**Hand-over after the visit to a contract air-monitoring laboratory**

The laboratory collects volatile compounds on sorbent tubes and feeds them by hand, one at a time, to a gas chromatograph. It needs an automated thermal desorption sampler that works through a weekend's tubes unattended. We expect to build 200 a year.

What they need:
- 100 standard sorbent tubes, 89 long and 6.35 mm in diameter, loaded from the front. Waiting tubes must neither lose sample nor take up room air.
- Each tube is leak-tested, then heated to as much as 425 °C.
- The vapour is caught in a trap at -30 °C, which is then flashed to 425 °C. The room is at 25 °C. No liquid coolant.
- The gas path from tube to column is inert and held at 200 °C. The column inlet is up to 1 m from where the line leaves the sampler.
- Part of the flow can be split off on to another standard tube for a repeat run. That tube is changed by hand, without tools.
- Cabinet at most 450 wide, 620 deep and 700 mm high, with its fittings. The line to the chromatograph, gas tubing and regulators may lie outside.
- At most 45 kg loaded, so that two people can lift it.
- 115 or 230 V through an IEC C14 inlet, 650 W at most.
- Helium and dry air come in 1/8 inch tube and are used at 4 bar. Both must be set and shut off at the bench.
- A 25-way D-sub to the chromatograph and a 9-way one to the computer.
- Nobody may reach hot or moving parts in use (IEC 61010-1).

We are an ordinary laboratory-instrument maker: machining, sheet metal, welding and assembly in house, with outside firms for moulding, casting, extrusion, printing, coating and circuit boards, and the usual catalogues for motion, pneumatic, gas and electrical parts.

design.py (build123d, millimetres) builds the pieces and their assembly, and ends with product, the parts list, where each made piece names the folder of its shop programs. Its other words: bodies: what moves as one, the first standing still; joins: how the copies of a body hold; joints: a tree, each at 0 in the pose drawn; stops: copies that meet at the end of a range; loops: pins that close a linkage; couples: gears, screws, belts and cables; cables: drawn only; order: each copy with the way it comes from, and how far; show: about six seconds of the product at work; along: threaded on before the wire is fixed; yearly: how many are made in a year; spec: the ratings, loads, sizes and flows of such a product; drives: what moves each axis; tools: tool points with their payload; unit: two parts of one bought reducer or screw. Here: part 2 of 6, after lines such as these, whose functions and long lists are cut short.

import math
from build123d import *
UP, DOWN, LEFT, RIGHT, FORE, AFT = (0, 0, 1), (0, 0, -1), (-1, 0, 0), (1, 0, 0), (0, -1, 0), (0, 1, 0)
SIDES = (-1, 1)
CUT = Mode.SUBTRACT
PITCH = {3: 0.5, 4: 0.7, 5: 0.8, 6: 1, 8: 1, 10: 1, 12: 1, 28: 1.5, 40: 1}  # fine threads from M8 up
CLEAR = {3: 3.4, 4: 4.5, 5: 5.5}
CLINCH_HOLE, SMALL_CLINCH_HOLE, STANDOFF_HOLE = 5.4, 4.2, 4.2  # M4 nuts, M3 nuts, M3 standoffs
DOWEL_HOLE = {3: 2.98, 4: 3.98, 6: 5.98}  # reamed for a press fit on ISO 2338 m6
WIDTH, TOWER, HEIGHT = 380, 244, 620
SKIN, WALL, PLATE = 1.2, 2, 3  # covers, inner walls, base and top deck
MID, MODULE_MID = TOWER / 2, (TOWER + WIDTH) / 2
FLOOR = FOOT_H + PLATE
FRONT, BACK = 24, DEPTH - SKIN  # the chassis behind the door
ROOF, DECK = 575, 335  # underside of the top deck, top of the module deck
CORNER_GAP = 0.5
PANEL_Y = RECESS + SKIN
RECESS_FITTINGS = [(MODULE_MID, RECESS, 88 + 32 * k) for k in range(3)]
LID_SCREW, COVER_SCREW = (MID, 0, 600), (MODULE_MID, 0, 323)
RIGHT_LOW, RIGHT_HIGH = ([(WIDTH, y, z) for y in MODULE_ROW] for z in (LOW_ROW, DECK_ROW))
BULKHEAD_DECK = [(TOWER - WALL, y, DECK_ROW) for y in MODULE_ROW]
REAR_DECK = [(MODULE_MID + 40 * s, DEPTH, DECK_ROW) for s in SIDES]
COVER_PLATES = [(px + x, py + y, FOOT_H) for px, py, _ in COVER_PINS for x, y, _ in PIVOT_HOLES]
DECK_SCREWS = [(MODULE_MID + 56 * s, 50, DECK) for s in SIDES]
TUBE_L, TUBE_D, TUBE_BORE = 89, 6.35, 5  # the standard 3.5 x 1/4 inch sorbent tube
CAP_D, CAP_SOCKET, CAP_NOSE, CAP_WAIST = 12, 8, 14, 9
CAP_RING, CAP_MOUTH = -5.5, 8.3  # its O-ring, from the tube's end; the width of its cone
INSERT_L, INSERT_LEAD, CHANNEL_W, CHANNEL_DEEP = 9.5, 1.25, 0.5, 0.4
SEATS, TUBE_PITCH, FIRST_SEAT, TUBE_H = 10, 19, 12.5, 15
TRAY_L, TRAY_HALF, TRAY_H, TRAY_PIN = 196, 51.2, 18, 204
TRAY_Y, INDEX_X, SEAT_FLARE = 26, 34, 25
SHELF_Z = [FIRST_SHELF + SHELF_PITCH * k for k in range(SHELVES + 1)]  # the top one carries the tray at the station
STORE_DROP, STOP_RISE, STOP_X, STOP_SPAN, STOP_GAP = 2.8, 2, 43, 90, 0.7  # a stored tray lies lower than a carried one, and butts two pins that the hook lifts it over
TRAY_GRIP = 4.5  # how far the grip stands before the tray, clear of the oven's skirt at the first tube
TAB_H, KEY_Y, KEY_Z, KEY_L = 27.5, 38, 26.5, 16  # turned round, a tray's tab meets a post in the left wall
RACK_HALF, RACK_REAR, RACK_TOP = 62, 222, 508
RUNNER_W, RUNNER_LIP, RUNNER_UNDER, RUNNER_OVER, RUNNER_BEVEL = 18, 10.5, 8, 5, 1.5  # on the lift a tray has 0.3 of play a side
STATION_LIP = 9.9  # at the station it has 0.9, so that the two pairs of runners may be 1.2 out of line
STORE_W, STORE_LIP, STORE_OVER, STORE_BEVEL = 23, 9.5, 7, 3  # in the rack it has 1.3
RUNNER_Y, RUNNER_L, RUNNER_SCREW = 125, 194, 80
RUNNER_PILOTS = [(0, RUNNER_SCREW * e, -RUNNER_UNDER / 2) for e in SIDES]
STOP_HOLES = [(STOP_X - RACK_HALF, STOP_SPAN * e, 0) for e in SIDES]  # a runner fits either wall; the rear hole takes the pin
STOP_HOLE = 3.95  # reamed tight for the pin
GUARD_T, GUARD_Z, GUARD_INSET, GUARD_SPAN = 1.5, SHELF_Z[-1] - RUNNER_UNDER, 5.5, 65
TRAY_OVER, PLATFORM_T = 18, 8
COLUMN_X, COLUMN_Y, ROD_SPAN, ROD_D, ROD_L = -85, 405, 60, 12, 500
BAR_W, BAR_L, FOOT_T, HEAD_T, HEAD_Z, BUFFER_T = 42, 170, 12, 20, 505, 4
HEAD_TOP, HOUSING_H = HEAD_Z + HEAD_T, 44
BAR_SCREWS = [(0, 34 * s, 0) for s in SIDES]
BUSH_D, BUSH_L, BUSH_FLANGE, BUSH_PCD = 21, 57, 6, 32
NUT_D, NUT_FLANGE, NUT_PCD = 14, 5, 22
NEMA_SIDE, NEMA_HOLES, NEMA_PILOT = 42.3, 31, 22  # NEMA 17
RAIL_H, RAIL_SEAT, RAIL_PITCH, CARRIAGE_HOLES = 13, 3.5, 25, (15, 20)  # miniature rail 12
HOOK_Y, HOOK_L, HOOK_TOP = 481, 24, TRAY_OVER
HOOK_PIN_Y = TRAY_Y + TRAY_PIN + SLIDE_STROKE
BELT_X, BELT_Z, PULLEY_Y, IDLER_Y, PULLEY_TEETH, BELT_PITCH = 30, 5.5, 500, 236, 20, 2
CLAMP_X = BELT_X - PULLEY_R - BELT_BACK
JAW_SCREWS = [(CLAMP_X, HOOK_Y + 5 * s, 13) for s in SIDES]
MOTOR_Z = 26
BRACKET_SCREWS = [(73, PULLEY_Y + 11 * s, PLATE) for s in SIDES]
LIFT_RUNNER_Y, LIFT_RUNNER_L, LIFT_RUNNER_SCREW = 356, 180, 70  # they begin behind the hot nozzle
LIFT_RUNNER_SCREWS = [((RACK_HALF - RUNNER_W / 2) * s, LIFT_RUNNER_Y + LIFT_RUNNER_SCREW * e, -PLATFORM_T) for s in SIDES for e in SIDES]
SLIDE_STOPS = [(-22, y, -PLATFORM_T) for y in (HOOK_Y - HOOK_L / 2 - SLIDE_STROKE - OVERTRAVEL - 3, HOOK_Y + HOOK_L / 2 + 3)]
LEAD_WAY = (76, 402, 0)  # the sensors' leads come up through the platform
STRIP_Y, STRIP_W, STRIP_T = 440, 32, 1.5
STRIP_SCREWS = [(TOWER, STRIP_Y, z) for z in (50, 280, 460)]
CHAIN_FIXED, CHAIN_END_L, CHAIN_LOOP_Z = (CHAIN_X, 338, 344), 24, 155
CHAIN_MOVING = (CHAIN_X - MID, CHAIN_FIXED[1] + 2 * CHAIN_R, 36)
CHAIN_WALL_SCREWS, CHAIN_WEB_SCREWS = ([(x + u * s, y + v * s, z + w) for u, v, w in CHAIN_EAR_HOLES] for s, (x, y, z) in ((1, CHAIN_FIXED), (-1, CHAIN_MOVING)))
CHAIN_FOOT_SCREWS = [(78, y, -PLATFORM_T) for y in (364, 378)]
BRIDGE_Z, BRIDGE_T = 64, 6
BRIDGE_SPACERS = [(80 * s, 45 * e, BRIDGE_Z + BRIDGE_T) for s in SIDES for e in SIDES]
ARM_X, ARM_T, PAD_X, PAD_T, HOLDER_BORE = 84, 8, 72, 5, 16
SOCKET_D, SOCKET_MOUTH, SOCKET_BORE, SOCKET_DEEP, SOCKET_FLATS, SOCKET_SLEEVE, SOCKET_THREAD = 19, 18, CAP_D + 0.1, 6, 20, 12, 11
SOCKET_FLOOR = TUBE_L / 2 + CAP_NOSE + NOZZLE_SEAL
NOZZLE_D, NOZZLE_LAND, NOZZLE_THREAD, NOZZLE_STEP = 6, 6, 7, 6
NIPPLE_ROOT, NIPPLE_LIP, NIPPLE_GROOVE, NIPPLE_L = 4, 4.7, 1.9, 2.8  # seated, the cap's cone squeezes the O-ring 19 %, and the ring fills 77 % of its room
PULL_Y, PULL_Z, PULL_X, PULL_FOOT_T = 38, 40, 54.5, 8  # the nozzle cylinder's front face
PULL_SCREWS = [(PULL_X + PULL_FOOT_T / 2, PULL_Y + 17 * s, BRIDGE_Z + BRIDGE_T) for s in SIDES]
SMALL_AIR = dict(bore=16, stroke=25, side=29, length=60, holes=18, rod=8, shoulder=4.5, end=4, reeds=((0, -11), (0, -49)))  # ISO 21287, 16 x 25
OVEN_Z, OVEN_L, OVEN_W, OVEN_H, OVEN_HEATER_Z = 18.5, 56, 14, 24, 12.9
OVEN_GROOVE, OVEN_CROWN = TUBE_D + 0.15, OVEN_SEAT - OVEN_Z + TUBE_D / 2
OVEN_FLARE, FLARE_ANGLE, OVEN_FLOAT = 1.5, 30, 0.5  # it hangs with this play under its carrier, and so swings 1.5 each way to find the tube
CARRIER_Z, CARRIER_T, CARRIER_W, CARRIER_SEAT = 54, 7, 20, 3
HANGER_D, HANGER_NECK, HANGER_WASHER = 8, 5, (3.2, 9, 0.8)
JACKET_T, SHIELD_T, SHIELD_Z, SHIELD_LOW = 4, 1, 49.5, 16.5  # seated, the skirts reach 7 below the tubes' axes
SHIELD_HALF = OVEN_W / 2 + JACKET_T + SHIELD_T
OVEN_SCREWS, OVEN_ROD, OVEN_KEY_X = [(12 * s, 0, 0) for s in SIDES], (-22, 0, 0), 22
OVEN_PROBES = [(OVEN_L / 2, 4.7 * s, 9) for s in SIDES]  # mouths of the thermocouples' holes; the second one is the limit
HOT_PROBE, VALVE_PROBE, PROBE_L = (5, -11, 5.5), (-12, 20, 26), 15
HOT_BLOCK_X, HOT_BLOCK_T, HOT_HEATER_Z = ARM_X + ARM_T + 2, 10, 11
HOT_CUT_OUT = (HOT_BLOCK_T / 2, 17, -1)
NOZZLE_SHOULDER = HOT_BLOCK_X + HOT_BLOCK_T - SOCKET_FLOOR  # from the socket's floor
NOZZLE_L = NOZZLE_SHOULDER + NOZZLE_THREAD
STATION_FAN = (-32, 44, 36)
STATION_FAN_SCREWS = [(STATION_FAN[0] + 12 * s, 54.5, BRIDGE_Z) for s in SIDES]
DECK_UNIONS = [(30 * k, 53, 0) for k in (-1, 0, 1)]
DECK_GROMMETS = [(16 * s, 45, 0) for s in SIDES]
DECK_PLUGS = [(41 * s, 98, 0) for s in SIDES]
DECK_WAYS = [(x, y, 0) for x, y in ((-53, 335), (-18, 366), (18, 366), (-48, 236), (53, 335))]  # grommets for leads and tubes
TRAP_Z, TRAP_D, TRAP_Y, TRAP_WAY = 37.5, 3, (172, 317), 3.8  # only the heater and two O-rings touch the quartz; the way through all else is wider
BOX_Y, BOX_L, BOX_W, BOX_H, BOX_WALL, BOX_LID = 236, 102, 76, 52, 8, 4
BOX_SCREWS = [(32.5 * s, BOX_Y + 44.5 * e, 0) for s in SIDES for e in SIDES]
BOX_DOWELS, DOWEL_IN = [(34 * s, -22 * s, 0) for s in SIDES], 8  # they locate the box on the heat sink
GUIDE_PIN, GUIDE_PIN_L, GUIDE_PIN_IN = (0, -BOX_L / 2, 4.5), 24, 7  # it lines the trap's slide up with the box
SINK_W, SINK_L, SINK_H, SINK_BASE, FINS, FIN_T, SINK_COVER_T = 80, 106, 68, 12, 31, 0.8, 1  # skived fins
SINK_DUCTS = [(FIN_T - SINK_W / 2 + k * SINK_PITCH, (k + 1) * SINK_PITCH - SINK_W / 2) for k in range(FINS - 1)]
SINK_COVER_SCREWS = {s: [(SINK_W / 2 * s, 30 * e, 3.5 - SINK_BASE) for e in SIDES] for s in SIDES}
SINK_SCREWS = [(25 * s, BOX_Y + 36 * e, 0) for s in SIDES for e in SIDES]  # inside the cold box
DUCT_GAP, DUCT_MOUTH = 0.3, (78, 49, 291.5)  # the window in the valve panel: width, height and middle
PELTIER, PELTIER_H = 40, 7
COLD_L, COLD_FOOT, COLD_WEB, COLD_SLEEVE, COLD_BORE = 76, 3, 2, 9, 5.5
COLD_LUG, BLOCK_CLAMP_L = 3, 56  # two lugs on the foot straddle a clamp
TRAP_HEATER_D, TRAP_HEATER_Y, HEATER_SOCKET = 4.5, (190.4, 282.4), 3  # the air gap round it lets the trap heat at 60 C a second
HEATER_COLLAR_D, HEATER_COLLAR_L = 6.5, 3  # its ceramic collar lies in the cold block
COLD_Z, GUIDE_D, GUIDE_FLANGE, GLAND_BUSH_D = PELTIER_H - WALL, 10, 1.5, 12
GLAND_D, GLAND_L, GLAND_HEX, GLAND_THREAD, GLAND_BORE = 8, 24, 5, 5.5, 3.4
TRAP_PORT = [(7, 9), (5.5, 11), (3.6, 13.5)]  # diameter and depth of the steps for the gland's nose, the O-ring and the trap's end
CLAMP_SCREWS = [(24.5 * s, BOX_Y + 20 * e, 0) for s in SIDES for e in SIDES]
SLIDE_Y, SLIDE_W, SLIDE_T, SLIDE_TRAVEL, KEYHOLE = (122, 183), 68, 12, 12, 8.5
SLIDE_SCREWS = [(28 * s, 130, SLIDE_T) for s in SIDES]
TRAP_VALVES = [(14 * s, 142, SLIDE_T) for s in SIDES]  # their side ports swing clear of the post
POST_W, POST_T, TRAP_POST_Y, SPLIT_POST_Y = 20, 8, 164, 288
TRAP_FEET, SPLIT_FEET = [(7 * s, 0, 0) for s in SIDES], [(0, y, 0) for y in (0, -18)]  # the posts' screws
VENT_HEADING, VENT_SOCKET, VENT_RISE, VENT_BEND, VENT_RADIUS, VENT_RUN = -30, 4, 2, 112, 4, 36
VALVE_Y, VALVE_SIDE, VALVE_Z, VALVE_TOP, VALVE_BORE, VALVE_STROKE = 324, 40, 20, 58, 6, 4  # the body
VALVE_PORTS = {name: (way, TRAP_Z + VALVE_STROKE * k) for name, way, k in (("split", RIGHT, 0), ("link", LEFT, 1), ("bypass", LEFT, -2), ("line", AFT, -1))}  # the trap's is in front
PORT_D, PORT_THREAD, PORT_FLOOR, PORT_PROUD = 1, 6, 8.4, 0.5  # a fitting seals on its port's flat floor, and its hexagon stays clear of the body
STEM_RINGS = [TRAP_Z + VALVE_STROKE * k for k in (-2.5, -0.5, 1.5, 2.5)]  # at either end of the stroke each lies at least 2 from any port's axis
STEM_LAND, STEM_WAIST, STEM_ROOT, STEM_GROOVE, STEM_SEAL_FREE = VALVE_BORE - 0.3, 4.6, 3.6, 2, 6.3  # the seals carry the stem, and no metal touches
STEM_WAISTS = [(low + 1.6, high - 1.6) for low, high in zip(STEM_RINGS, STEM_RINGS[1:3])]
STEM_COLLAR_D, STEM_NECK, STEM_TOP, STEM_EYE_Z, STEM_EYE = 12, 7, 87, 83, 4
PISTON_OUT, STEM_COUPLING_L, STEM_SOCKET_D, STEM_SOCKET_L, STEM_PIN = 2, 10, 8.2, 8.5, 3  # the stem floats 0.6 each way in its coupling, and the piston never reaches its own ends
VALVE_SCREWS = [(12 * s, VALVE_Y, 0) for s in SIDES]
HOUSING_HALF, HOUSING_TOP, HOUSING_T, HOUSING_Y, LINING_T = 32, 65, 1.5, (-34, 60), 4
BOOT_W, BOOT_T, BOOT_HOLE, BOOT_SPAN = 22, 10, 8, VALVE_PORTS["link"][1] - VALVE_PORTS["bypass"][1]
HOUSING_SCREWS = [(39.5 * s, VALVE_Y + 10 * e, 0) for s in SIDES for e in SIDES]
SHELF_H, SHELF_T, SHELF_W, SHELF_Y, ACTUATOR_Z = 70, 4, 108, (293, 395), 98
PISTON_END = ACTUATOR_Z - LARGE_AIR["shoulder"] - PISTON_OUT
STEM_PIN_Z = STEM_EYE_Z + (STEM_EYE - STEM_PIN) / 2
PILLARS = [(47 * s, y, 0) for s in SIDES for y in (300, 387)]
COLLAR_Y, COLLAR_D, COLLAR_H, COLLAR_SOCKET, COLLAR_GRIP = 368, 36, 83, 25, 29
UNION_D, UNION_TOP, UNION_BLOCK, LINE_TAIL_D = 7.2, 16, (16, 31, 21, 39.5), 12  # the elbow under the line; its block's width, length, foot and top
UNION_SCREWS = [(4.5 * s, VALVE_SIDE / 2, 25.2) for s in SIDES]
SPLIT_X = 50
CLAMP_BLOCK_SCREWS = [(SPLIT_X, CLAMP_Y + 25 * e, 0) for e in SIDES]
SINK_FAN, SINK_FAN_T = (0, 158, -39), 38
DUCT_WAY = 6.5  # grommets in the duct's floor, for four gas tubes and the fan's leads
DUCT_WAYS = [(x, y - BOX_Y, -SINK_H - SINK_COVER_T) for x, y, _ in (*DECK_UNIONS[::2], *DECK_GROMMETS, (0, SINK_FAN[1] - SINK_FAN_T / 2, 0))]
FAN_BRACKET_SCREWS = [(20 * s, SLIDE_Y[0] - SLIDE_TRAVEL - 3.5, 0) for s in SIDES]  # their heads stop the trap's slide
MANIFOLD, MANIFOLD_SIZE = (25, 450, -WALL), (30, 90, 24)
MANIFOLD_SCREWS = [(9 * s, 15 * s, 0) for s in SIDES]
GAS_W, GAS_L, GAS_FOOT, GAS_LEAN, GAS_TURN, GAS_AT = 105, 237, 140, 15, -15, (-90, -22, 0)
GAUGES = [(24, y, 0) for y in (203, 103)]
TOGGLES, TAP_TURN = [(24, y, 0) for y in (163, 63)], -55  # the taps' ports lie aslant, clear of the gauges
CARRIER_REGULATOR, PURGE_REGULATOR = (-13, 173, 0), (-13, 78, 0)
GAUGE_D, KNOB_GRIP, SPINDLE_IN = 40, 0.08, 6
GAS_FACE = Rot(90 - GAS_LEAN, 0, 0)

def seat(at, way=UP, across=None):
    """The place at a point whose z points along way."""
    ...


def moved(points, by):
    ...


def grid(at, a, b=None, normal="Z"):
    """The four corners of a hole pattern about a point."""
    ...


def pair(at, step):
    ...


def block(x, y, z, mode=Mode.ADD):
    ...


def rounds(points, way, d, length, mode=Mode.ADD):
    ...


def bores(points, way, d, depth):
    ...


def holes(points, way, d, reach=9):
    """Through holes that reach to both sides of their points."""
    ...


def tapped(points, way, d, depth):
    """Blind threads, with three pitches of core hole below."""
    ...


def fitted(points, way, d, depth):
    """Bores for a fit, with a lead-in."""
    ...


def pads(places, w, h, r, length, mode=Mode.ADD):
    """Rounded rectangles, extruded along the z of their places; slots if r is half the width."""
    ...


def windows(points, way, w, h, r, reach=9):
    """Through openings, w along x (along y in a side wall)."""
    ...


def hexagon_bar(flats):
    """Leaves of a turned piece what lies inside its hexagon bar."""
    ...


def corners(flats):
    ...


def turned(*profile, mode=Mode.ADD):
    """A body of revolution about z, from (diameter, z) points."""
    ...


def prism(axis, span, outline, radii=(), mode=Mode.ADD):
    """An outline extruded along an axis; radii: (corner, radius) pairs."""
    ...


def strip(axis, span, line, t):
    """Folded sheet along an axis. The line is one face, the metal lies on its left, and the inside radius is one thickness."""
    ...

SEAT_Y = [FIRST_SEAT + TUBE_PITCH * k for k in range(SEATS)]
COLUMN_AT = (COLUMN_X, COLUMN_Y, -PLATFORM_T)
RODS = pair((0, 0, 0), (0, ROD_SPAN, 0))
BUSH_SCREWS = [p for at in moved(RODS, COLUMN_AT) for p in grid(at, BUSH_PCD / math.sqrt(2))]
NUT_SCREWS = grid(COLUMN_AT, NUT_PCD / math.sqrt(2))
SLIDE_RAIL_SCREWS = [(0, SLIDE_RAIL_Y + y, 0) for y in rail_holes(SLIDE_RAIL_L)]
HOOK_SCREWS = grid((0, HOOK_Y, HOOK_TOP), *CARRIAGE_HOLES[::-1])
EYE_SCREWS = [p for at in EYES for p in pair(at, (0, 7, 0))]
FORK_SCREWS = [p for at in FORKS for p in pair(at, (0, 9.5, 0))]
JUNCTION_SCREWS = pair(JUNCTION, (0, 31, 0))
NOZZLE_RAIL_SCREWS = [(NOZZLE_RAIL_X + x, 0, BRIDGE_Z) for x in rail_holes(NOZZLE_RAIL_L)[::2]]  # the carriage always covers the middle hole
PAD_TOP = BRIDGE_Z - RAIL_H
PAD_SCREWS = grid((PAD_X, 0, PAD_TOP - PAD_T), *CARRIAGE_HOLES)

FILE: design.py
def make_valve_panel():
    """The module's inner front, dark behind the vents; its window is the mouth of the heat sink's duct."""
    with BuildPart() as panel:
        left, right, top = TOWER + 5, WIDTH - 5, DECK - WALL
        strip("X", (left + 3, right - 3), [(PANEL_Y, 30), (PANEL_Y, FLOOR), (59, FLOOR)], WALL)
        block((left, right), (PANEL_Y, PANEL_Y + WALL), (FLOOR + 2 * WALL + 1, top - 2 * WALL))
        for x, _, _ in DECK_SCREWS:
            strip("X", (x - 7, x + 7), [(58, top), (PANEL_Y, top), (PANEL_Y, top - 20)], WALL)
        windows([(MODULE_MID, PANEL_Y, DUCT_MOUTH[2])], AFT, *DUCT_MOUTH[:2], 3)
        holes(RECESS_FITTINGS, AFT, 10.2)
        windows([(MODULE_MID - 17, PANEL_Y, 94)], AFT, 8, 62, 4)
        holes([COVER_SCREW], AFT, CLINCH_HOLE, 50)
        holes(COVER_PLATES + DECK_SCREWS, UP, CLINCH_HOLE)
    return panel.part


def make_module_deck():
    with BuildPart() as deck:
        bend, low, left, right = 2 * WALL, -22, TOWER - MODULE_MID, WIDTH - SKIN - MODULE_MID
        here = lambda points: moved(points, (-MODULE_MID, 0, -DECK))
        strip("Y", (62, BACK - bend), [(right, low), (right, 0), (left, 0), (left, low)], WALL)
        strip("X", (left + bend + 1, right - bend - 1), [(BACK, low), (BACK, 0), (BACK - 20, 0)], WALL)
        block((left + bend, right - bend), (PANEL_Y, 70), (-WALL, 0))
        block((left + CORNER_GAP, right - CORNER_GAP), (PANEL_Y, 59), (-WALL, 0))
        holes(here(BULKHEAD_DECK + RIGHT_HIGH), RIGHT, CLINCH_HOLE)
        holes(here(REAR_DECK), AFT, CLINCH_HOLE)
        holes([(side, BOX_Y + y, z - WALL) for side in (left, right) for _, y, z in SINK_COVER_SCREWS[1]], RIGHT, 5)  # a key reaches the duct's screws
        windows([(0, BOX_Y, 0)], UP, PELTIER + 0.6, 2 * PELTIER + 0.6, 0.5)  # locates the Peltier modules
        windows([(0, BOX_Y, 0)], UP, 60, BLOCK_CLAMP_L + 2, 1)  # the block's clamps
        windows(DECK_PLUGS, UP, 7, 10, 0.5)
        holes(here(DECK_SCREWS) + BOX_SCREWS + CLAMP_BLOCK_SCREWS + moved(MANIFOLD_SCREWS, MANIFOLD) + FAN_BRACKET_SCREWS, UP, CLEAR[4])
        holes(moved(BOX_DOWELS, (0, BOX_Y, 0)) + moved(SPLIT_FEET, (SPLIT_X, SPLIT_POST_Y, 0)), UP, CLEAR[4])
        holes(HOUSING_SCREWS + SINK_SCREWS, UP, CLEAR[3])
        holes(PILLARS + SLIDE_SCREWS, UP, CLINCH_HOLE, 20)
        holes(DECK_UNIONS, UP, CLEAR[5])
        holes(DECK_GROMMETS, UP, 8)
        holes(DECK_WAYS, UP, 12)
        holes([(54, 91, 0)], UP, 7)
    return deck.part


def make_regulator_bracket():
    with BuildPart() as bracket:
        lean = math.radians(GAS_LEAN)
        strip("X", (-GAS_W / 2, GAS_W / 2), [(GAS_L * math.sin(lean), GAS_L * math.cos(lean)), (0, 0), (GAS_FOOT, 0)], WALL)
        ends = bracket.edges().filter_by(GeomType.LINE).filter_by(lambda e: abs(e.length - WALL) < 0.01)
        fillet(ends, 8)
        out = tuple(Plane(GAS_FACE).z_dir)
        for points, d in ((GAUGES, GAUGE_D + 0.5), (TOGGLES, 10.2), ([CARRIER_REGULATOR], 13), ([PURGE_REGULATOR], 28.5)):
            holes([(GAS_FACE * Pos(p)).position for p in points], out, d, 4)
    return bracket.part


# ======================================================================== trays and caps


def make_rack_runner():
    with BuildPart() as runner:
        guide_runner(RUNNER_L, RUNNER_UNDER, STORE_LIP, STORE_W, STORE_OVER, STORE_BEVEL)
        bores(RUNNER_PILOTS, LEFT, 2.3, 10)
        holes(STOP_HOLES, UP, STOP_HOLE)
    return runner.part


def guide_runner(length, under, lip=RUNNER_LIP, ledge=RUNNER_W, over=RUNNER_OVER, bevel=RUNNER_BEVEL):
    """A ledge with bevelled ends under a lip with 3 x 10 lead-ins."""
    end, mouth = length / 2, length / 2 - 6
    half = [(end, -under), (end, -bevel), (end - bevel, 0)]
    prism("X", (-ledge, 0), half + [(-y, z) for y, z in half[::-1]])
    prism("Z", (0, over), [(0, -mouth), (0, mouth), (3 - lip, mouth), (-lip, mouth - 10), (-lip, 10 - mouth), (3 - lip, -mouth)])


def make_station_runner():
    with BuildPart() as runner:
        guide_runner(RUNNER_L, RUNNER_UNDER, STATION_LIP)
        bores(RUNNER_PILOTS, LEFT, 2.3, 10)
        holes(pair((-GUARD_INSET, 0, 0), (0, GUARD_SPAN, 0)), UP, CLEAR[3])
    return runner.part


def make_tray():
    with BuildPart() as tray:
        bend = 2 * SKIN
        strip("Y", (1, TRAY_L), [(-TRAY_HALF, TRAY_H), (-TRAY_HALF, 0), (TRAY_HALF, 0), (TRAY_HALF, TRAY_H)], SKIN)
        fillet(tray.edges().filter_by(Axis.X).group_by(Axis.Z)[-1], 3)
        strip("X", (-40, 40), [(-TRAY_GRIP, 16), (-TRAY_GRIP, 0), (10, 0)], SKIN)  # grip
        tail = [(-12, TRAY_L), (12, TRAY_L), (12, TRAY_PIN + 6), (-12, TRAY_PIN + 6)]
        prism("Z", (0, SKIN), tail, [(p, 4) for p in tail[2:]])
        windows([(0, TRAY_PIN, 0)], UP, 9, 4.3, 2.15)  # for the hook's pin
        r, flare = CAP_WAIST / 2 + 0.1, math.radians(SEAT_FLARE)
        point = TUBE_H - CAP_WAIST / 2 + r - r / math.sin(flare)
        half = (TRAY_H - point) * math.tan(flare)
        for y in SEAT_Y:  # flared seats: a lifted tube is free sideways too
            prism("X", (-TRAY_HALF - bend, TRAY_HALF + bend), [(y, point), (y + half, TRAY_H), (y - half, TRAY_H)], [((y, point), r)], CUT)
        tab = [(1, TRAY_H - 4), (FIRST_SEAT - half, TRAY_H - 4), (FIRST_SEAT - half, TAB_H), (1, TAB_H)]
        prism("X", (TRAY_HALF - SKIN, TRAY_HALF), tab, [(p, 2) for p in tab[2:]])
        holes([(-INDEX_X, y, 0) for y in SEAT_Y], UP, 3.5)  # index marks
        butt = RUNNER_Y + STOP_SPAN - TRAY_Y - 2 - STOP_GAP
        windows(pair((0, butt + 10, 0), (STOP_X, 0, 0)), UP, 7.4, 20, 0.5)  # for the rack's stop pins
        windows([(0, y, 0) for y in (55, 141)], UP, 48, 74, 6)
    return tray.part


def make_tube_cap():
    """A diffusion-locking cap: its socket takes the 1/4 inch tube, its cone the nozzle's O-ring, the land round the cone the nozzle's push, and its waist lies in the tray's seat."""
    with BuildPart() as cap:
        waist = TRAY_HALF - SKIN / 2 - TUBE_L / 2
        turned((7.1, -CAP_SOCKET), (CAP_D - 1, -CAP_SOCKET), (CAP_D, 0.5 - CAP_SOCKET), (CAP_D, CAP_NOSE - 0.5), (CAP_D - 1, CAP_NOSE), (CAP_MOUTH, CAP_NOSE),
               (TUBE_BORE, CAP_NOSE - (CAP_MOUTH - TUBE_BORE) / 2), (TUBE_BORE, 0), (6.5, 0), (6.5, 0.3 - CAP_SOCKET))
        turned((CAP_WAIST, waist - 1.5), (CAP_D, waist - 1.5), (CAP_D, waist + 1.5), (CAP_WAIST, waist + 1.5), mode=CUT)
        bores([(0, 0, CAP_RING - 1)], UP, 8.8, 2)
    return cap.part


def make_cap_insert():
    """Pressed into the cap; its helical channel passes driven gas and all but stops diffusion."""
    d = TUBE_BORE + 0.03
    with BuildPart() as channel:
        with BuildLine() as turn:
            Helix(INSERT_LEAD, INSERT_LEAD, d / 2)
        with BuildSketch(Plane.XZ):
            with Locations((d / 2, 0)):
                Rectangle(2 * CHANNEL_DEEP, CHANNEL_W)
        sweep(path=turn.wire(), is_frenet=True)
    with BuildPart() as insert:
        turned((0, 0), (d - 0.4, 0), (d, 0.2), (d, INSERT_L - 0.2), (d - 0.4, INSERT_L), (0, INSERT_L))
        for k in range(-1, int(INSERT_L / INSERT_LEAD) + 2):
            add(Pos(0, 0, INSERT_LEAD * k) * Rot(0, 0, 30) * channel.part, mode=CUT)
    return insert.part


# ======================================================================== lift and slide


def make_lift_foot():
    with BuildPart() as foot:
        pads([Pos()], BAR_W, BAR_L, 6, FOOT_T)
        fitted(moved(RODS, (0, 0, FOOT_T)), DOWN, ROD_D, 10)
        fitted([(0, 0, FOOT_T)], DOWN, 22, 8)  # a 608 bearing steadies the screw
        holes([(0, 0, 0)], UP, 16)
        holes(RODS, UP, 7)
        bores(BAR_SCREWS, UP, 5, FOOT_T)
    return foot.part


def make_lift_head():
    with BuildPart() as head:
        pads([Pos()], BAR_W, BAR_L, 6, HEAD_T)
        fitted(moved(RODS, (0, 0, HEAD_T)), DOWN, ROD_D, HEAD_T)
        fitted(RODS, UP, ROD_D, HEAD_T)
        fitted([(0, 0, HEAD_T)], DOWN, 22, 16)  # two 608 bearings and the housing's spigot
        holes([(0, 0, 0)], UP, 16)
        bores(grid((0, 0, 0), NEMA_HOLES), UP, CLEAR[3], HEAD_T)
        bores(grid((0, 0, 0), NEMA_HOLES), UP, 6.5, 8)
        bores(BAR_SCREWS, UP, 5, HEAD_T)
        bores(moved(RODS, (BAR_W / 2, 0, 7)), LEFT, 4, BAR_W / 2)
    return head.part


def make_motor_housing():
    """Centres the lift motor over the screw; its spigot clamps the bearings' outer rings."""
    with BuildPart() as housing:
        pads([Pos()], BAR_W, BAR_W, 4, HOUSING_H)
        rounds([(0, 0, 0)], DOWN, 21.96, 2)
        holes([(0, 0, 0)], UP, 18)
        fitted([(0, 0, HOUSING_H)], DOWN, NEMA_PILOT + 0.1, HOUSING_H - 6)
        bores(grid((0, 0, 0), NEMA_HOLES), UP, 4, HOUSING_H)
        pads([seat((0, 0, 21), RIGHT, AFT)], 16, 26, 4.5, BAR_W, CUT)  # a key reaches the coupling's screws
    return housing.part


def make_buffer_ring():
    with BuildPart() as ring:
        turned((ROD_D + 1, 0), (26, 0), (26, BUFFER_T), (ROD_D + 1, BUFFER_T))
    return ring.part


def make_platform():
    with BuildPart() as platform:
        front, rear, side, wing = RACK_REAR + 4, 522, RACK_HALF + 4, COLUMN_X - 23
        outline = [(-side, front), (-16, front), (-16, 240), (16, 240), (16, front), (side, front), (side, 315), (88, 315), (88, rear), (-side, rear), (-side, 488), (wing, 488), (wing, 322), (-side, 322)]
        prism("Z", (-PLATFORM_T, 0), outline, [(p, 6) for p in outline])
        windows([(-26, 385, 0), (26, 385, 0)], UP, 28, 130, 8)
        holes([LEAD_WAY], UP, 13)
        fitted(moved(RODS, COLUMN_AT), UP, BUSH_D, PLATFORM_T)
        holes([COLUMN_AT], UP, NUT_D + 0.2)
        holes(SLIDE_STOPS, UP, DOWEL_HOLE[6])
        holes(LIFT_RUNNER_SCREWS, UP, CLEAR[4])
        holes([(BELT_X, IDLER_Y, 0)], UP, 5)
        holes(BUSH_SCREWS + BRACKET_SCREWS + CHAIN_FOOT_SCREWS, UP, 4, 12)
        holes(NUT_SCREWS + SLIDE_RAIL_SCREWS + EYE_SCREWS + FORK_SCREWS + JUNCTION_SCREWS, UP, 3)
    return platform.part


def make_lift_runner():
    with BuildPart() as runner:
        guide_runner(LIFT_RUNNER_L, TRAY_OVER)
        tapped(pair((-RUNNER_W / 2, 0, -TRAY_OVER), (0, LIFT_RUNNER_SCREW, 0)), UP, 4, 10)
    return runner.part


def make_hook():
    """Rides on the rail's carriage: its tongue carries the pin and lifts a tray's tail, its leg takes the belt, and its wing meets the stops and the home sensor."""
    with BuildPart() as hook:
        front, rear, tip = HOOK_Y - HOOK_L / 2, HOOK_Y + HOOK_L / 2, HOOK_PIN_Y - 6
        outline = [(-38, front), (-8, front), (-8, tip), (8, tip), (8, front), (CLAMP_X, front), (CLAMP_X, rear), (-38, rear)]
        prism("Z", (RAIL_H, HOOK_TOP), outline, [(p, 4.5) for p in outline[1:5]])
        block((15, CLAMP_X), (front, rear), (2, RAIL_H))
        holes(HOOK_SCREWS, UP, CLEAR[3], 6)
        fitted([(0, HOOK_PIN_Y, HOOK_TOP)], DOWN, 4, HOOK_TOP - RAIL_H)
        bores(JAW_SCREWS, LEFT, 3, 6)
        bores(JAW_SCREWS, LEFT, 2.5, 7.5)
    return hook.part


def make_hook_pin():
    with BuildPart() as pin:
        turned((0, 0), (3.4, 0), (4.03, 0.5), (4.03, 11.5), (1.5, 14), (0, 14))
    return pin.part


def make_motor_bracket():
    with BuildPart() as bracket:
        strip("Y", (PULLEY_Y - 21, PULLEY_Y + 21), [(BELT_X - 22, MOTOR_Z - PLATE), (57, MOTOR_Z - PLATE), (57, 0), (82, 0)], PLATE)
        holes([(BELT_X, PULLEY_Y, MOTOR_Z)], UP, NEMA_PILOT + 0.2)
        holes(grid((BELT_X, PULLEY_Y, MOTOR_Z), NEMA_HOLES), UP, CLEAR[3])
        windows(BRACKET_SCREWS, UP, CLEAR[4], 10, CLEAR[4] / 2)  # slots tension the belt
    return bracket.part


def make_chain_bracket():
    """Reaches out from under the platform and carries the energy chain's moving end."""
    with BuildPart() as bracket:
        web, under = CHAIN_WEB_SCREWS[0][0], -PLATFORM_T - WALL
        strip("Y", (358, 408), [(70, under), (web, under), (web, CHAIN_MOVING[2] + CHAIN_END_L)], WALL)
        fillet(bracket.edges().filter_by(GeomType.LINE).filter_by(lambda e: abs(e.length - WALL) < 0.01), 3)
        holes(CHAIN_FOOT_SCREWS, UP, CLEAR[4])
        windows([LEAD_WAY], UP, 18, 18, 2, 12)
        holes(CHAIN_WEB_SCREWS, RIGHT, CLEAR[3])
    return bracket.part


def make_shelf_strip():
    """One leg has a notch at each shelf; the other is the home flag."""
    with BuildPart() as channel:
        wall, tip, (front, rear) = TOWER - WALL, MID + 94, (STRIP_Y - STRIP_W / 2, STRIP_Y + STRIP_W / 2)
        strip("Z", (30, 480), [(tip, front), (wall, front), (wall, rear - 2 * STRIP_T)], STRIP_T)
        strip("Z", (30, 50), [(wall, STRIP_Y), (wall, rear), (tip, rear)], STRIP_T)
        windows([(tip, front, z - TRAY_OVER + 3.5) for z in SHELF_Z], AFT, 16, 2, 1, 3)
        holes(STRIP_SCREWS, RIGHT, SMALL_CLINCH_HOLE)
    return channel.part


# ======================================================================== station


def make_station_plate():
    with BuildPart() as plate:
        top = BRIDGE_Z + BRIDGE_T
        both = lambda points: points + [(-x, -y, z) for x, y, z in points]
        pads([Pos(0, 0, BRIDGE_Z)], 190, 122, 6, BRIDGE_T)
        holes([(0, 0, top)], UP, 12)
        holes(grid((0, 0, top), SMALL_AIR["holes"]) + both(PULL_SCREWS) + [(OVEN_KEY_X, 0, top)], UP, CLEAR[4])
        fitted(moved([OVEN_ROD], (0, 0, top)), DOWN, 8, BRIDGE_T)
        holes(both(NOZZLE_RAIL_SCREWS) + STATION_FAN_SCREWS, UP, 3)
        holes(BRIDGE_SPACERS, UP, 5)
        windows(both([(30, -34, top)]), UP, 30, 30, 6)  # leads and warm air
    return plate.part


def make_nozzle_holder():
    with BuildPart() as holder:
        outline = [(-13.5, PAD_TOP), (-13.5, 38), (-11, 28), (-11, -11), (11, -11), (11, PULL_Z - 8), (PULL_Y + 8, PULL_Z - 8), (PULL_Y + 8, PAD_TOP)]
        prism("X", (ARM_X, ARM_X + ARM_T), outline, [(outline[k], r) for k, r in ((3, 10), (4, 10), (5, 10), (6, 6))])
        block((PAD_X - 12, ARM_X), (-13.5, 13.5), (PAD_TOP - PAD_T, PAD_TOP))
        fitted([(ARM_X, 0, 0)], RIGHT, HOLDER_BORE, ARM_T)
        holes([(ARM_X, PULL_Y, PULL_Z)], RIGHT, CLEAR[4])
        bores(PAD_SCREWS, UP, CLEAR[3], PAD_T)
    return holder.part


def make_cylinder_foot():
    with BuildPart() as foot:
        at = (PULL_X + PULL_FOOT_T, PULL_Y, PULL_Z)
        outline = [(PULL_Y - 22, BRIDGE_Z), (PULL_Y - 22, PULL_Z - 15), (PULL_Y + 22, PULL_Z - 15), (PULL_Y + 22, BRIDGE_Z)]
        prism("X", (PULL_X, at[0]), outline, [(p, 6) for p in outline[1:3]])
        holes([at], RIGHT, 10)
        holes(grid(at, SMALL_AIR["holes"], normal="X"), RIGHT, CLEAR[4])
        bores(grid(at, SMALL_AIR["holes"], normal="X"), LEFT, 8, 4.2)
        tapped(moved(PULL_SCREWS, (0, 0, -BRIDGE_T)), DOWN, 4, 8)
    return foot.part


def make_nozzle_socket():
    """Its mouth picks the cap up and centres it, and its floor is the stop that sets the O-ring's squeeze.
    On the outlet side its M12 x 1 sleeve brings the heater block's heat to the cap, which reaches 160 C in three minutes of leak test and purge."""
    with BuildPart() as socket:
        mouth, collar, end = -SOCKET_DEEP, ARM_X - 2 - SOCKET_FLOOR, NOZZLE_SHOULDER
        turned((SOCKET_MOUTH, mouth), (SOCKET_D, mouth), (SOCKET_D, 0), (corners(SOCKET_FLATS), 0), (corners(SOCKET_FLATS), collar), (SOCKET_SLEEVE, collar), (SOCKET_SLEEVE, end - 0.7),
               (SOCKET_SLEEVE - 1.4, end), (NOZZLE_D + 0.6, end), (NOZZLE_D, end - 0.3), (NOZZLE_D, 0), (SOCKET_BORE, 0), (SOCKET_BORE, mouth + (SOCKET_MOUTH - SOCKET_BORE) / 2))
        hexagon_bar(SOCKET_FLATS)
    return socket.part


def make_nozzle():
    """Pressed into the socket from behind until its face is flush with the floor. Its nipple carries the O-ring that seals in the cap's cone; its M8 x 1 tail takes the elbow."""
    with BuildPart() as nozzle:
        slip, tight, land = NOZZLE_D - 0.05, NOZZLE_D + 0.03, NOZZLE_SHOULDER - NOZZLE_LAND
        turned((1.2, -NIPPLE_L), (NIPPLE_LIP - 1, -NIPPLE_L), (NIPPLE_LIP, 0.5 - NIPPLE_L), (NIPPLE_LIP, -NIPPLE_GROOVE), (NIPPLE_ROOT, -NIPPLE_GROOVE), (NIPPLE_ROOT, 0), (slip, 0), (slip, land - 0.5),
               (tight, land), (tight, NOZZLE_SHOULDER), (8, NOZZLE_SHOULDER), (8, NOZZLE_L - 0.7), (6.6, NOZZLE_L), (2.5, NOZZLE_L), (2.5, NOZZLE_STEP), (1.2, NOZZLE_STEP))
    return nozzle.part


def make_nozzle_heater_block():
    with BuildPart() as heater:
        front, rear = HOT_PROBE[1], HOT_CUT_OUT[1]
        pads([seat((0, (front + rear) / 2, 4.5), RIGHT, AFT)], rear - front, 29, 2, HOT_BLOCK_T)
        bores([(0, 0, 0)], RIGHT, SOCKET_SLEEVE, HOT_BLOCK_T)
        fitted([(HOT_BLOCK_T / 2, front, HOT_HEATER_Z)], AFT, 6, rear - front)
        bores([(HOT_BLOCK_T / 2, 0, 19)], DOWN, 3, 8)
        bores([HOT_PROBE], AFT, 1.6, 5)
        tapped([HOT_CUT_OUT], FORE, 4, 6)
    return heater.part

def make_oven_block():
    """Stainless, so that its threads keep their strength at 425 C; the heater lies close over the tube's groove, whose mouth is flared."""
    with BuildPart() as oven:
        pads([Pos()], OVEN_L, OVEN_W, 1, OVEN_H)
        windows([(0, 0, OVEN_CROWN - 10)], RIGHT, OVEN_GROOVE, 20, OVEN_GROOVE / 2, OVEN_L)
        half, deep = OVEN_GROOVE / 2, OVEN_FLARE / math.tan(math.radians(FLARE_ANGLE))
        prism("X", (-OVEN_L, OVEN_L), [(-half - OVEN_FLARE, 0), (half + OVEN_FLARE, 0), (half, deep), (-half, deep)], mode=CUT)
        fitted([(OVEN_L / 2, 0, OVEN_HEATER_Z)], LEFT, 6.5, OVEN_L)
        tapped(moved(OVEN_SCREWS, (0, 0, OVEN_H)), DOWN, 3, 5.3)
        bores([(OVEN_KEY_X, 0, OVEN_H)], DOWN, 3, OVEN_H - OVEN_HEATER_Z)
        bores(OVEN_PROBES, LEFT, 1.6, PROBE_L)
    return oven.part


def make_oven_carrier():
    """The oven's screws clamp two shouldered spacers, whose necks hang loose in this plate."""
    with BuildPart() as carrier:
        boss = BRIDGE_Z + BRIDGE_T - SMALL_AIR["shoulder"] - CARRIER_Z
        pads([Pos()], OVEN_L, CARRIER_W, 3, CARRIER_T)
        rounds([(0, 0, 0)], UP, 10, boss)
        bores([(0, 0, 0)], UP, 4, boss)
        holes([(OVEN_KEY_X, 0, 0)], UP, CLEAR[3])
        holes(OVEN_SCREWS, UP, HANGER_NECK + 0.5)
        bores(moved(OVEN_SCREWS, (0, 0, CARRIER_SEAT)), UP, HANGER_WASHER[1] + 1, CARRIER_T)
        fitted(moved([OVEN_ROD], (0, 0, CARRIER_T)), DOWN, DOWEL_HOLE[6], CARRIER_T)
    return carrier.part


def make_oven_shield():
    """Holds the jacket on the block, and comes down between the oven and the next tubes."""
    with BuildPart() as shield:
        low = SHIELD_LOW - SHIELD_Z
        strip("X", (-OVEN_L / 2, OVEN_L / 2), [(SHIELD_HALF, low), (SHIELD_HALF, 0), (-SHIELD_HALF, 0), (-SHIELD_HALF, low)], SHIELD_T)
        holes(OVEN_SCREWS, UP, CLEAR[3])
        holes([(OVEN_KEY_X, 0, 0)], UP, CLEAR[3])  # a key reaches the heater's set screw
    return shield.part


def make_oven_jacket():
    with BuildPart() as jacket:
        half, top = OVEN_W / 2 + JACKET_T, SHIELD_Z - SHIELD_T - OVEN_Z
        outline = [(-half, 0), (half, 0), (half, top), (-half, top)]
        prism("X", (-OVEN_L / 2, OVEN_L / 2), outline, [(p, 2) for p in outline[2:]])
        block((-OVEN_L, OVEN_L), (-OVEN_W / 2, OVEN_W / 2), (0, OVEN_H), CUT)
        bores(OVEN_SCREWS, UP, 7.2, top)
        bores([(OVEN_KEY_X, 0, 0)], UP, CLEAR[3], top)
    return jacket.part


def make_station_fan_bracket():
    """Its fan cools the oven's shield and carrier, and the tube after it is heated."""
    with BuildPart() as bracket:
        x, y, z = STATION_FAN
        strip("X", (x - 22, x + 22), [(y + 16, BRIDGE_Z), (y, BRIDGE_Z), (y, z - 22)], WALL)
        fillet(bracket.edges().filter_by(GeomType.LINE).filter_by(lambda e: abs(e.length - WALL) < 0.01), 3)
        holes([STATION_FAN], AFT, 35, 3)
        holes(grid(STATION_FAN, 32, normal="Y"), AFT, CLEAR[4], 3)
        holes(STATION_FAN_SCREWS, UP, CLEAR[3], 3)
    return bracket.part


# ======================================================================== cold trap


def make_heat_sink():
    """With 12 L/s of room air through its fins it has 0.15 K/W: at 77 W the modules' hot side is 37 C, and the cold block reaches -30 C."""
    with BuildPart() as sink:
        block((-SINK_W / 2, SINK_W / 2), (-SINK_L / 2, SINK_L / 2), (-SINK_H, 0))
        for x in SINK_DUCTS:
            block(x, (-SINK_L / 2, SINK_L / 2), (-SINK_H, -SINK_BASE), CUT)
        tapped(moved(BOX_SCREWS, (0, -BOX_Y, 0)), DOWN, 4, 8.2)
        tapped(moved(CLAMP_SCREWS + SINK_SCREWS, (0, -BOX_Y, 0)), DOWN, 3, 7.5)
        fitted(BOX_DOWELS, DOWN, DOWEL_HOLE[4], DOWEL_IN)
        bores(BOX_DOWELS, DOWN, 3.8, DOWEL_IN + 2.5)
        for s in SIDES:
            tapped(SINK_COVER_SCREWS[s], (-s, 0, 0), 3, 6)
    return sink.part


def make_sink_cover():
    """With the deck it makes a duct from the front vents through the fan and the whole length of the fins."""
    with BuildPart() as cover:
        half, low = SINK_W / 2, -SINK_H - SINK_COVER_T
        strip("Y", (PANEL_Y + WALL + DUCT_GAP - BOX_Y, SINK_L / 2), [(half, -DUCT_GAP), (half, low), (-half, low), (-half, -DUCT_GAP)], SINK_COVER_T)
        holes(SINK_COVER_SCREWS[-1] + SINK_COVER_SCREWS[1], RIGHT, CLEAR[3])
        windows(moved(DECK_PLUGS, (0, -BOX_Y, 0)), RIGHT, 14, 12, 2)
        holes(DUCT_WAYS, UP, DUCT_WAY)
    return cover.part


def make_cold_block():
    """A foot on the Peltier modules and a sleeve round the trap; the thin, cut-back web keeps the trap's heat from the modules."""
    with BuildPart() as cold:
        axis, end = TRAP_Z - COLD_Z, COLD_L / 2
        block((-PELTIER / 2, PELTIER / 2 + COLD_LUG), (-end, end), (0, COLD_FOOT))
        windows([(PELTIER / 2 + COLD_LUG, 0, 0)], UP, 2 * COLD_LUG, BLOCK_CLAMP_L + 0.3, 0)
        block((-COLD_WEB / 2, COLD_WEB / 2), (-end, end), (0, axis))
        windows(pair((0, 0, 15.5), (0, end, 0)), RIGHT, 36, 21, 9)
        block((-COLD_SLEEVE / 2, COLD_SLEEVE / 2), (-end, end), (axis - COLD_SLEEVE / 2, axis + COLD_SLEEVE / 2))
        bores([(0, -end, axis)], AFT, COLD_BORE, COLD_L)
        bores([(0, -end, axis)], AFT, HEATER_COLLAR_D, HEATER_COLLAR_L)
    return cold.part


def make_block_clamp():
    """Stands on its heel, presses the cold block on to the Peltier modules and centres it."""
    with BuildPart() as clamp:
        ledge, face = PELTIER_H + COLD_FOOT, PELTIER / 2 + 0.1 - CLAMP_SCREWS[-1][0]
        prism("Y", (-BLOCK_CLAMP_L / 2, BLOCK_CLAMP_L / 2), [(face, 1), (2.8, 1), (2.8, 0), (4.5, 0), (4.5, ledge + 5), (-9.5, ledge + 5), (-9.5, ledge), (face, ledge)])
        holes(pair((0, 0, 7), (0, CLAMP_SCREWS[1][1] - BOX_Y, 0)), UP, 3.1)
    return clamp.part


def make_cold_box():
    with BuildPart() as box:
        pads([Pos()], BOX_W, BOX_L, 3, BOX_H)
        pads([Pos()], BOX_W - 2 * BOX_WALL, BOX_L - 2 * BOX_WALL, 7, BOX_H, CUT)
        bores(moved(BOX_SCREWS, (0, -BOX_Y, 0)), UP, CLEAR[4], BOX_H)
        bores(BOX_DOWELS, UP, 4.1, DOWEL_IN)
        fitted([(0, -BOX_L / 2, TRAP_Z)], AFT, GUIDE_D, BOX_WALL)
        fitted([(0, BOX_L / 2, TRAP_Z)], FORE, GLAND_BUSH_D, BOX_WALL)
        fitted([GUIDE_PIN], AFT, DOWEL_HOLE[4], BOX_WALL)
        holes([(-BOX_W / 2, y, 27) for y in (-10, 0, 10)], RIGHT, 6.5)  # leads and purge gas, potted in silicone
    return box.part


def make_trap_guide():
    """Leads the trap through the box's front wall and keeps the heater in without touching it. Prised out by its flange, it leaves a way for the heater and its leads."""
    with BuildPart() as guide:
        fit, socket, floor = GUIDE_D + 0.06, COLD_BORE, HEATER_SOCKET - BOX_WALL
        turned((socket + 1, -BOX_WALL), (fit - 0.8, -BOX_WALL), (fit, 0.5 - BOX_WALL), (fit, 0), (12, 0), (12, GUIDE_FLANGE), (TRAP_WAY + 1, GUIDE_FLANGE), (TRAP_WAY, GUIDE_FLANGE - 0.5),
               (TRAP_WAY, floor), (socket, floor), (socket, 0.5 - BOX_WALL))
    return guide.part


def make_gland_bush():
    """Keeps the hot gland off the box's rear wall."""
    with BuildPart() as bush:
        fit, bore = GLAND_BUSH_D + 0.06, GLAND_D + 0.5
        turned((bore, -BOX_WALL), (fit - 0.8, -BOX_WALL), (fit, 0.5 - BOX_WALL), (fit, 0), (15, 0), (15, GUIDE_FLANGE), (bore + 1, GUIDE_FLANGE), (bore, GUIDE_FLANGE - 0.5))
    return bush.part


def make_trap_gland():
    """M8 x 1 into the valve, where its nose shuts the O-ring in. It carries the valve's heat along the quartz to the trap's heater, whose end it centres."""
    with BuildPart() as gland:
        (nose, deep), socket, floor = TRAP_PORT[0], TRAP_HEATER_D + 0.1, GLAND_L - HEATER_SOCKET
        turned((GLAND_BORE, 0.1 - deep), (nose - 0.4, 0.1 - deep), (nose - 0.4, -GLAND_THREAD), (8, 0.7 - GLAND_THREAD), (8, -1.5), (6.7, -1.5), (6.7, 0), (corners(12), 0), (corners(12), GLAND_HEX),
               (GLAND_D, GLAND_HEX), (GLAND_D, GLAND_L - 0.5), (GLAND_D - 1, GLAND_L), (socket + 1.4, GLAND_L), (socket, GLAND_L - 0.7), (socket, floor), (GLAND_BORE, floor))
        hexagon_bar(12)
    return gland.part


def make_cold_box_lid():
    with BuildPart() as lid:
        pads([Pos()], BOX_W, BOX_L, 3, BOX_LID)
        holes(moved(BOX_SCREWS, (0, -BOX_Y, 0)), UP, CLEAR[4])
    return lid.part


def make_fan_bracket():
    """It fills the duct, so that all the fan's air goes through the fins."""
    with BuildPart() as bracket:
        half, y = SINK_W / 2 - DUCT_GAP, SINK_FAN[1]
        strip("X", (-half, half), [(y + WALL, DUCT_GAP - WALL - SINK_H - SINK_COVER_T), (y + WALL, -WALL), (100, -WALL)], WALL)
        chamfer(bracket.edges().filter_by(Axis.Y).group_by(Axis.Z)[0], SINK_COVER_T)
        holes([SINK_FAN], AFT, 56)
        holes(grid(SINK_FAN, 50, normal="Y"), AFT, CLINCH_HOLE)
        holes(FAN_BRACKET_SCREWS, UP, CLINCH_HOLE)
        holes(SLIDE_SCREWS, UP, 11, 20)
        windows(DECK_PLUGS, UP, 10, 14, 1)
    return bracket.part


def make_trap_slide():
    """Carries the trap's gas assembly. With its screws eased it slides forward off the trap, and lifts off over their heads."""
    with BuildPart() as slide:
        pads([Pos(0, sum(SLIDE_Y) / 2, 0)], SLIDE_W, SLIDE_Y[1] - SLIDE_Y[0], 2, SLIDE_T)
        windows(moved(SLIDE_SCREWS, (0, SLIDE_TRAVEL / 2, 0)), UP, CLEAR[4], SLIDE_TRAVEL + 4, CLEAR[4] / 2, 20)
        holes(moved(SLIDE_SCREWS, (0, SLIDE_TRAVEL, 0)), UP, KEYHOLE, 20)
        pads([Pos(0, SLIDE_Y[1], 0)], 4.1, 2 * (GUIDE_PIN_L - GUIDE_PIN_IN + 1), 2.05, GUIDE_PIN[2] + 2.5, CUT)  # for the guide pin
        bores(TRAP_VALVES, DOWN, 8, SLIDE_T)
        feet = moved(TRAP_FEET, (0, TRAP_POST_Y, 0))
        bores(feet, UP, 3.1, SLIDE_T)
        bores(feet, UP, 6.5, 4)
    return slide.part


def make_trap_post():
    with BuildPart() as upright:
        post(TRAP_Z - SLIDE_T)
        tapped(TRAP_FEET, UP, 3, 9)
    return upright.part


def make_split_post():
    """Its long foot bears the clamp's push; the sprung cup slides in its bore."""
    with BuildPart() as upright:
        post(TRAP_Z)
        block((-POST_W / 2, POST_W / 2), (SPLIT_FEET[1][1] - 6, 0), (0, POST_T))
        tapped(SPLIT_FEET, UP, 4, 9)
    return upright.part


def post(high):
    outline = [(-POST_W / 2, 0), (POST_W / 2, 0), (POST_W / 2, high + 9), (-POST_W / 2, high + 9)]
    prism("Y", (-POST_T / 2, POST_T / 2), outline, [(p, 5) for p in outline[2:]])
    holes([(0, 0, high)], AFT, 8)


def make_trap_connector():
    """M8 x 1 into the post, M10 x 1 for the nut. The 3 mm trap seals in an O-ring in its mouth; a 1/16 inch steel tube is brazed into its tail."""
    with BuildPart() as connector:
        turned((1.6, -9), (6.6, -9), (8, -8.3), (8, -1.5), (6.7, -1.5), (6.7, 0), (corners(12), 0), (corners(12), 2.5), (8.7, 2.5), (8.7, 4), (10, 4), (10, 7.4), (8.7, 8), (8.7, 10.7),
               (6, 10.7), (5.5, 10.45), (5.5, 8.5), (TRAP_WAY, 8.5), (TRAP_WAY, 3.5), (1.6, 3.5))
        hexagon_bar(12)
    return connector.part


def make_trap_nut():
    """A knurled thumb nut that keeps the O-ring in the connector."""
    with BuildPart() as nut:
        turned((10, 0), (13, 0), (14, 0.5), (14, 8), (13, 8.5), (TRAP_WAY, 8.5), (TRAP_WAY, 6.7), (9, 6.7), (9, 5.2), (10, 5.2))
    return nut.part


def make_vent_tube():
    """1/16 inch tube from the left trap valve to the tee."""
    with BuildPart() as tube:
        with BuildLine(Plane.XZ):
            rise = Line((0, -VENT_SOCKET), (0, VENT_RISE))
            bend = JernArc(rise @ 1, rise % 1, VENT_RADIUS, -VENT_BEND)
            Line(bend @ 1, bend @ 1 + (bend % 1) * VENT_RUN)
        with BuildSketch(Plane.XY.offset(-VENT_SOCKET)):
            Circle(0.8)
            Circle(0.4, mode=CUT)
        sweep()
    return tube.part


# ======================================================================== heated valve, split tube and line


def make_valve_body():
    """Five ports into the stem's bore, each with a flat floor that its fitting fills; the trap's and the split tube's are at one level."""
    with BuildPart() as body:
        half = VALVE_SIDE / 2
        pads([Pos(0, 0, VALVE_Z)], VALVE_SIDE, VALVE_SIDE, 2, VALVE_TOP - VALVE_Z)
        fitted([(0, 0, VALVE_TOP)], DOWN, VALVE_BORE, VALVE_TOP - VALVE_Z)
        tapped(moved(VALVE_SCREWS, (0, -VALVE_Y, VALVE_TOP)), DOWN, 4, 6)
        fitting_port = [(5, PORT_THREAD), (5 - PITCH[5], PORT_FLOOR)]
        for out, z, steps in [(FORE, TRAP_Z, [(8, GLAND_THREAD + 1), *TRAP_PORT])] + [(*port, fitting_port) for port in VALVE_PORTS.values()]:
            for d, deep in [*steps, (PORT_D, half)]:
                bores([Vector(0, 0, z) + Vector(out) * half], -Vector(out), d, deep)
        fitted([(12, half, 26)], FORE, 6, VALVE_SIDE)  # cartridge heater
        bores([(12, 0, VALVE_Z)], UP, 3, 6)
        tapped([(-11, half, 49)], FORE, 4, 6)  # thermal cut-out
        tapped(UNION_SCREWS, FORE, 3, 5)
        bores([VALVE_PROBE], FORE, 1.6, PROBE_L)
    return body.part


def make_valve_stem():
    """Up, its waists join the link to the trap and the bypass to the line; down, the trap to the line. Its collar stops on the shelf and on the body."""
    with BuildPart() as stem:
        low, collar = STEM_RINGS[0] - 3, VALVE_TOP + VALVE_STROKE
        turned((0, low), (STEM_LAND - 1.2, low), (STEM_LAND, low + 1), (STEM_LAND, collar), (STEM_COLLAR_D, collar), (STEM_COLLAR_D, SHELF_H), (STEM_NECK, SHELF_H), (STEM_NECK, STEM_TOP - 0.5),
               (STEM_NECK - 1, STEM_TOP), (0, STEM_TOP))
        for root, start, end in [(STEM_ROOT, z - STEM_GROOVE / 2, z + STEM_GROOVE / 2) for z in STEM_RINGS] + [(STEM_WAIST, *waist) for waist in STEM_WAISTS]:
            turned((root, start), (VALVE_BORE, start), (VALVE_BORE, end), (root, end), mode=CUT)
        holes([(0, 0, STEM_EYE_Z)], RIGHT, STEM_EYE)
    return stem.part


def make_stem_coupling():
    """M6 into the piston rod; its pin pushes and pulls the stem and leaves it free sideways."""
    with BuildPart() as coupling:
        mouth, floor = -STEM_COUPLING_L, STEM_SOCKET_L - STEM_COUPLING_L
        turned((0, floor), (STEM_SOCKET_D, floor), (STEM_SOCKET_D, mouth + 0.5), (STEM_SOCKET_D + 1, mouth), (STEM_COLLAR_D, mouth), (STEM_COLLAR_D, 0), (4.6, 0), (4.6, 2), (6, 2), (6, 8.3), (4.6, 9), (0, 9))
        holes([(0, 0, STEM_PIN_Z - PISTON_END)], RIGHT, DOWEL_HOLE[STEM_PIN])
    return coupling.part


def make_union_block():
    """Bolted to the valve, it keeps the line's elbow as hot as the valve."""
    with BuildPart() as union:
        (w, long, foot, top), face, (_, z) = UNION_BLOCK, VALVE_SIDE / 2, VALVE_PORTS["line"]
        block((-w / 2, w / 2), (face, face + long), (foot, top))
        block((-UNION_D / 2 - 0.1, UNION_D / 2 + 0.1), (face, face + long), (z - UNION_D / 2 - 0.1, top), CUT)
        bores(UNION_SCREWS, AFT, CLEAR[3], long)
    return union.part


def valve_openings(wide):
    """The ways out of housing and jacket, for the stem and its spacers, the line's tail and the fittings."""
    windows([(0, 0, HOUSING_TOP)], UP, 38, 14, 7)
    holes([(0, COLLAR_Y - VALVE_Y, HOUSING_TOP)], UP, LINE_TAIL_D + wide)
    windows([(-HOUSING_HALF, 0, VALVE_PORTS["link"][1] - BOOT_SPAN / 2)], RIGHT, 12, BOOT_SPAN + 12, 6)
    holes([(HOUSING_HALF, 0, TRAP_Z)], RIGHT, 12)


def make_valve_housing():
    """Shuts in the valve, the union block and the gland; the cold box stands before its open front."""
    with BuildPart() as housing:
        x, top, skirt, (front, rear) = HOUSING_HALF - HOUSING_T, HOUSING_TOP - HOUSING_T, 4, HOUSING_Y
        bend = 2 * HOUSING_T
        strip("Y", (front, rear - bend - 1), [(-x, skirt), (-x, top), (x, top), (x, skirt)], HOUSING_T)
        for s in SIDES:
            strip("Y", (-19, 20), [(x * s, 2 * skirt), (x * s, 0), (44 * s, 0)][::s], HOUSING_T)
        strip("X", (HOUSING_T - x, x - HOUSING_T), [(0, top), (rear - HOUSING_T, top), (rear - HOUSING_T, skirt)], HOUSING_T)
        valve_openings(4)
        holes(pair((0, rear, 23), (13, 0, 0)), AFT, 5)
        holes(moved(HOUSING_SCREWS, (0, -VALVE_Y, 0)), UP, CLEAR[3])
    return housing.part
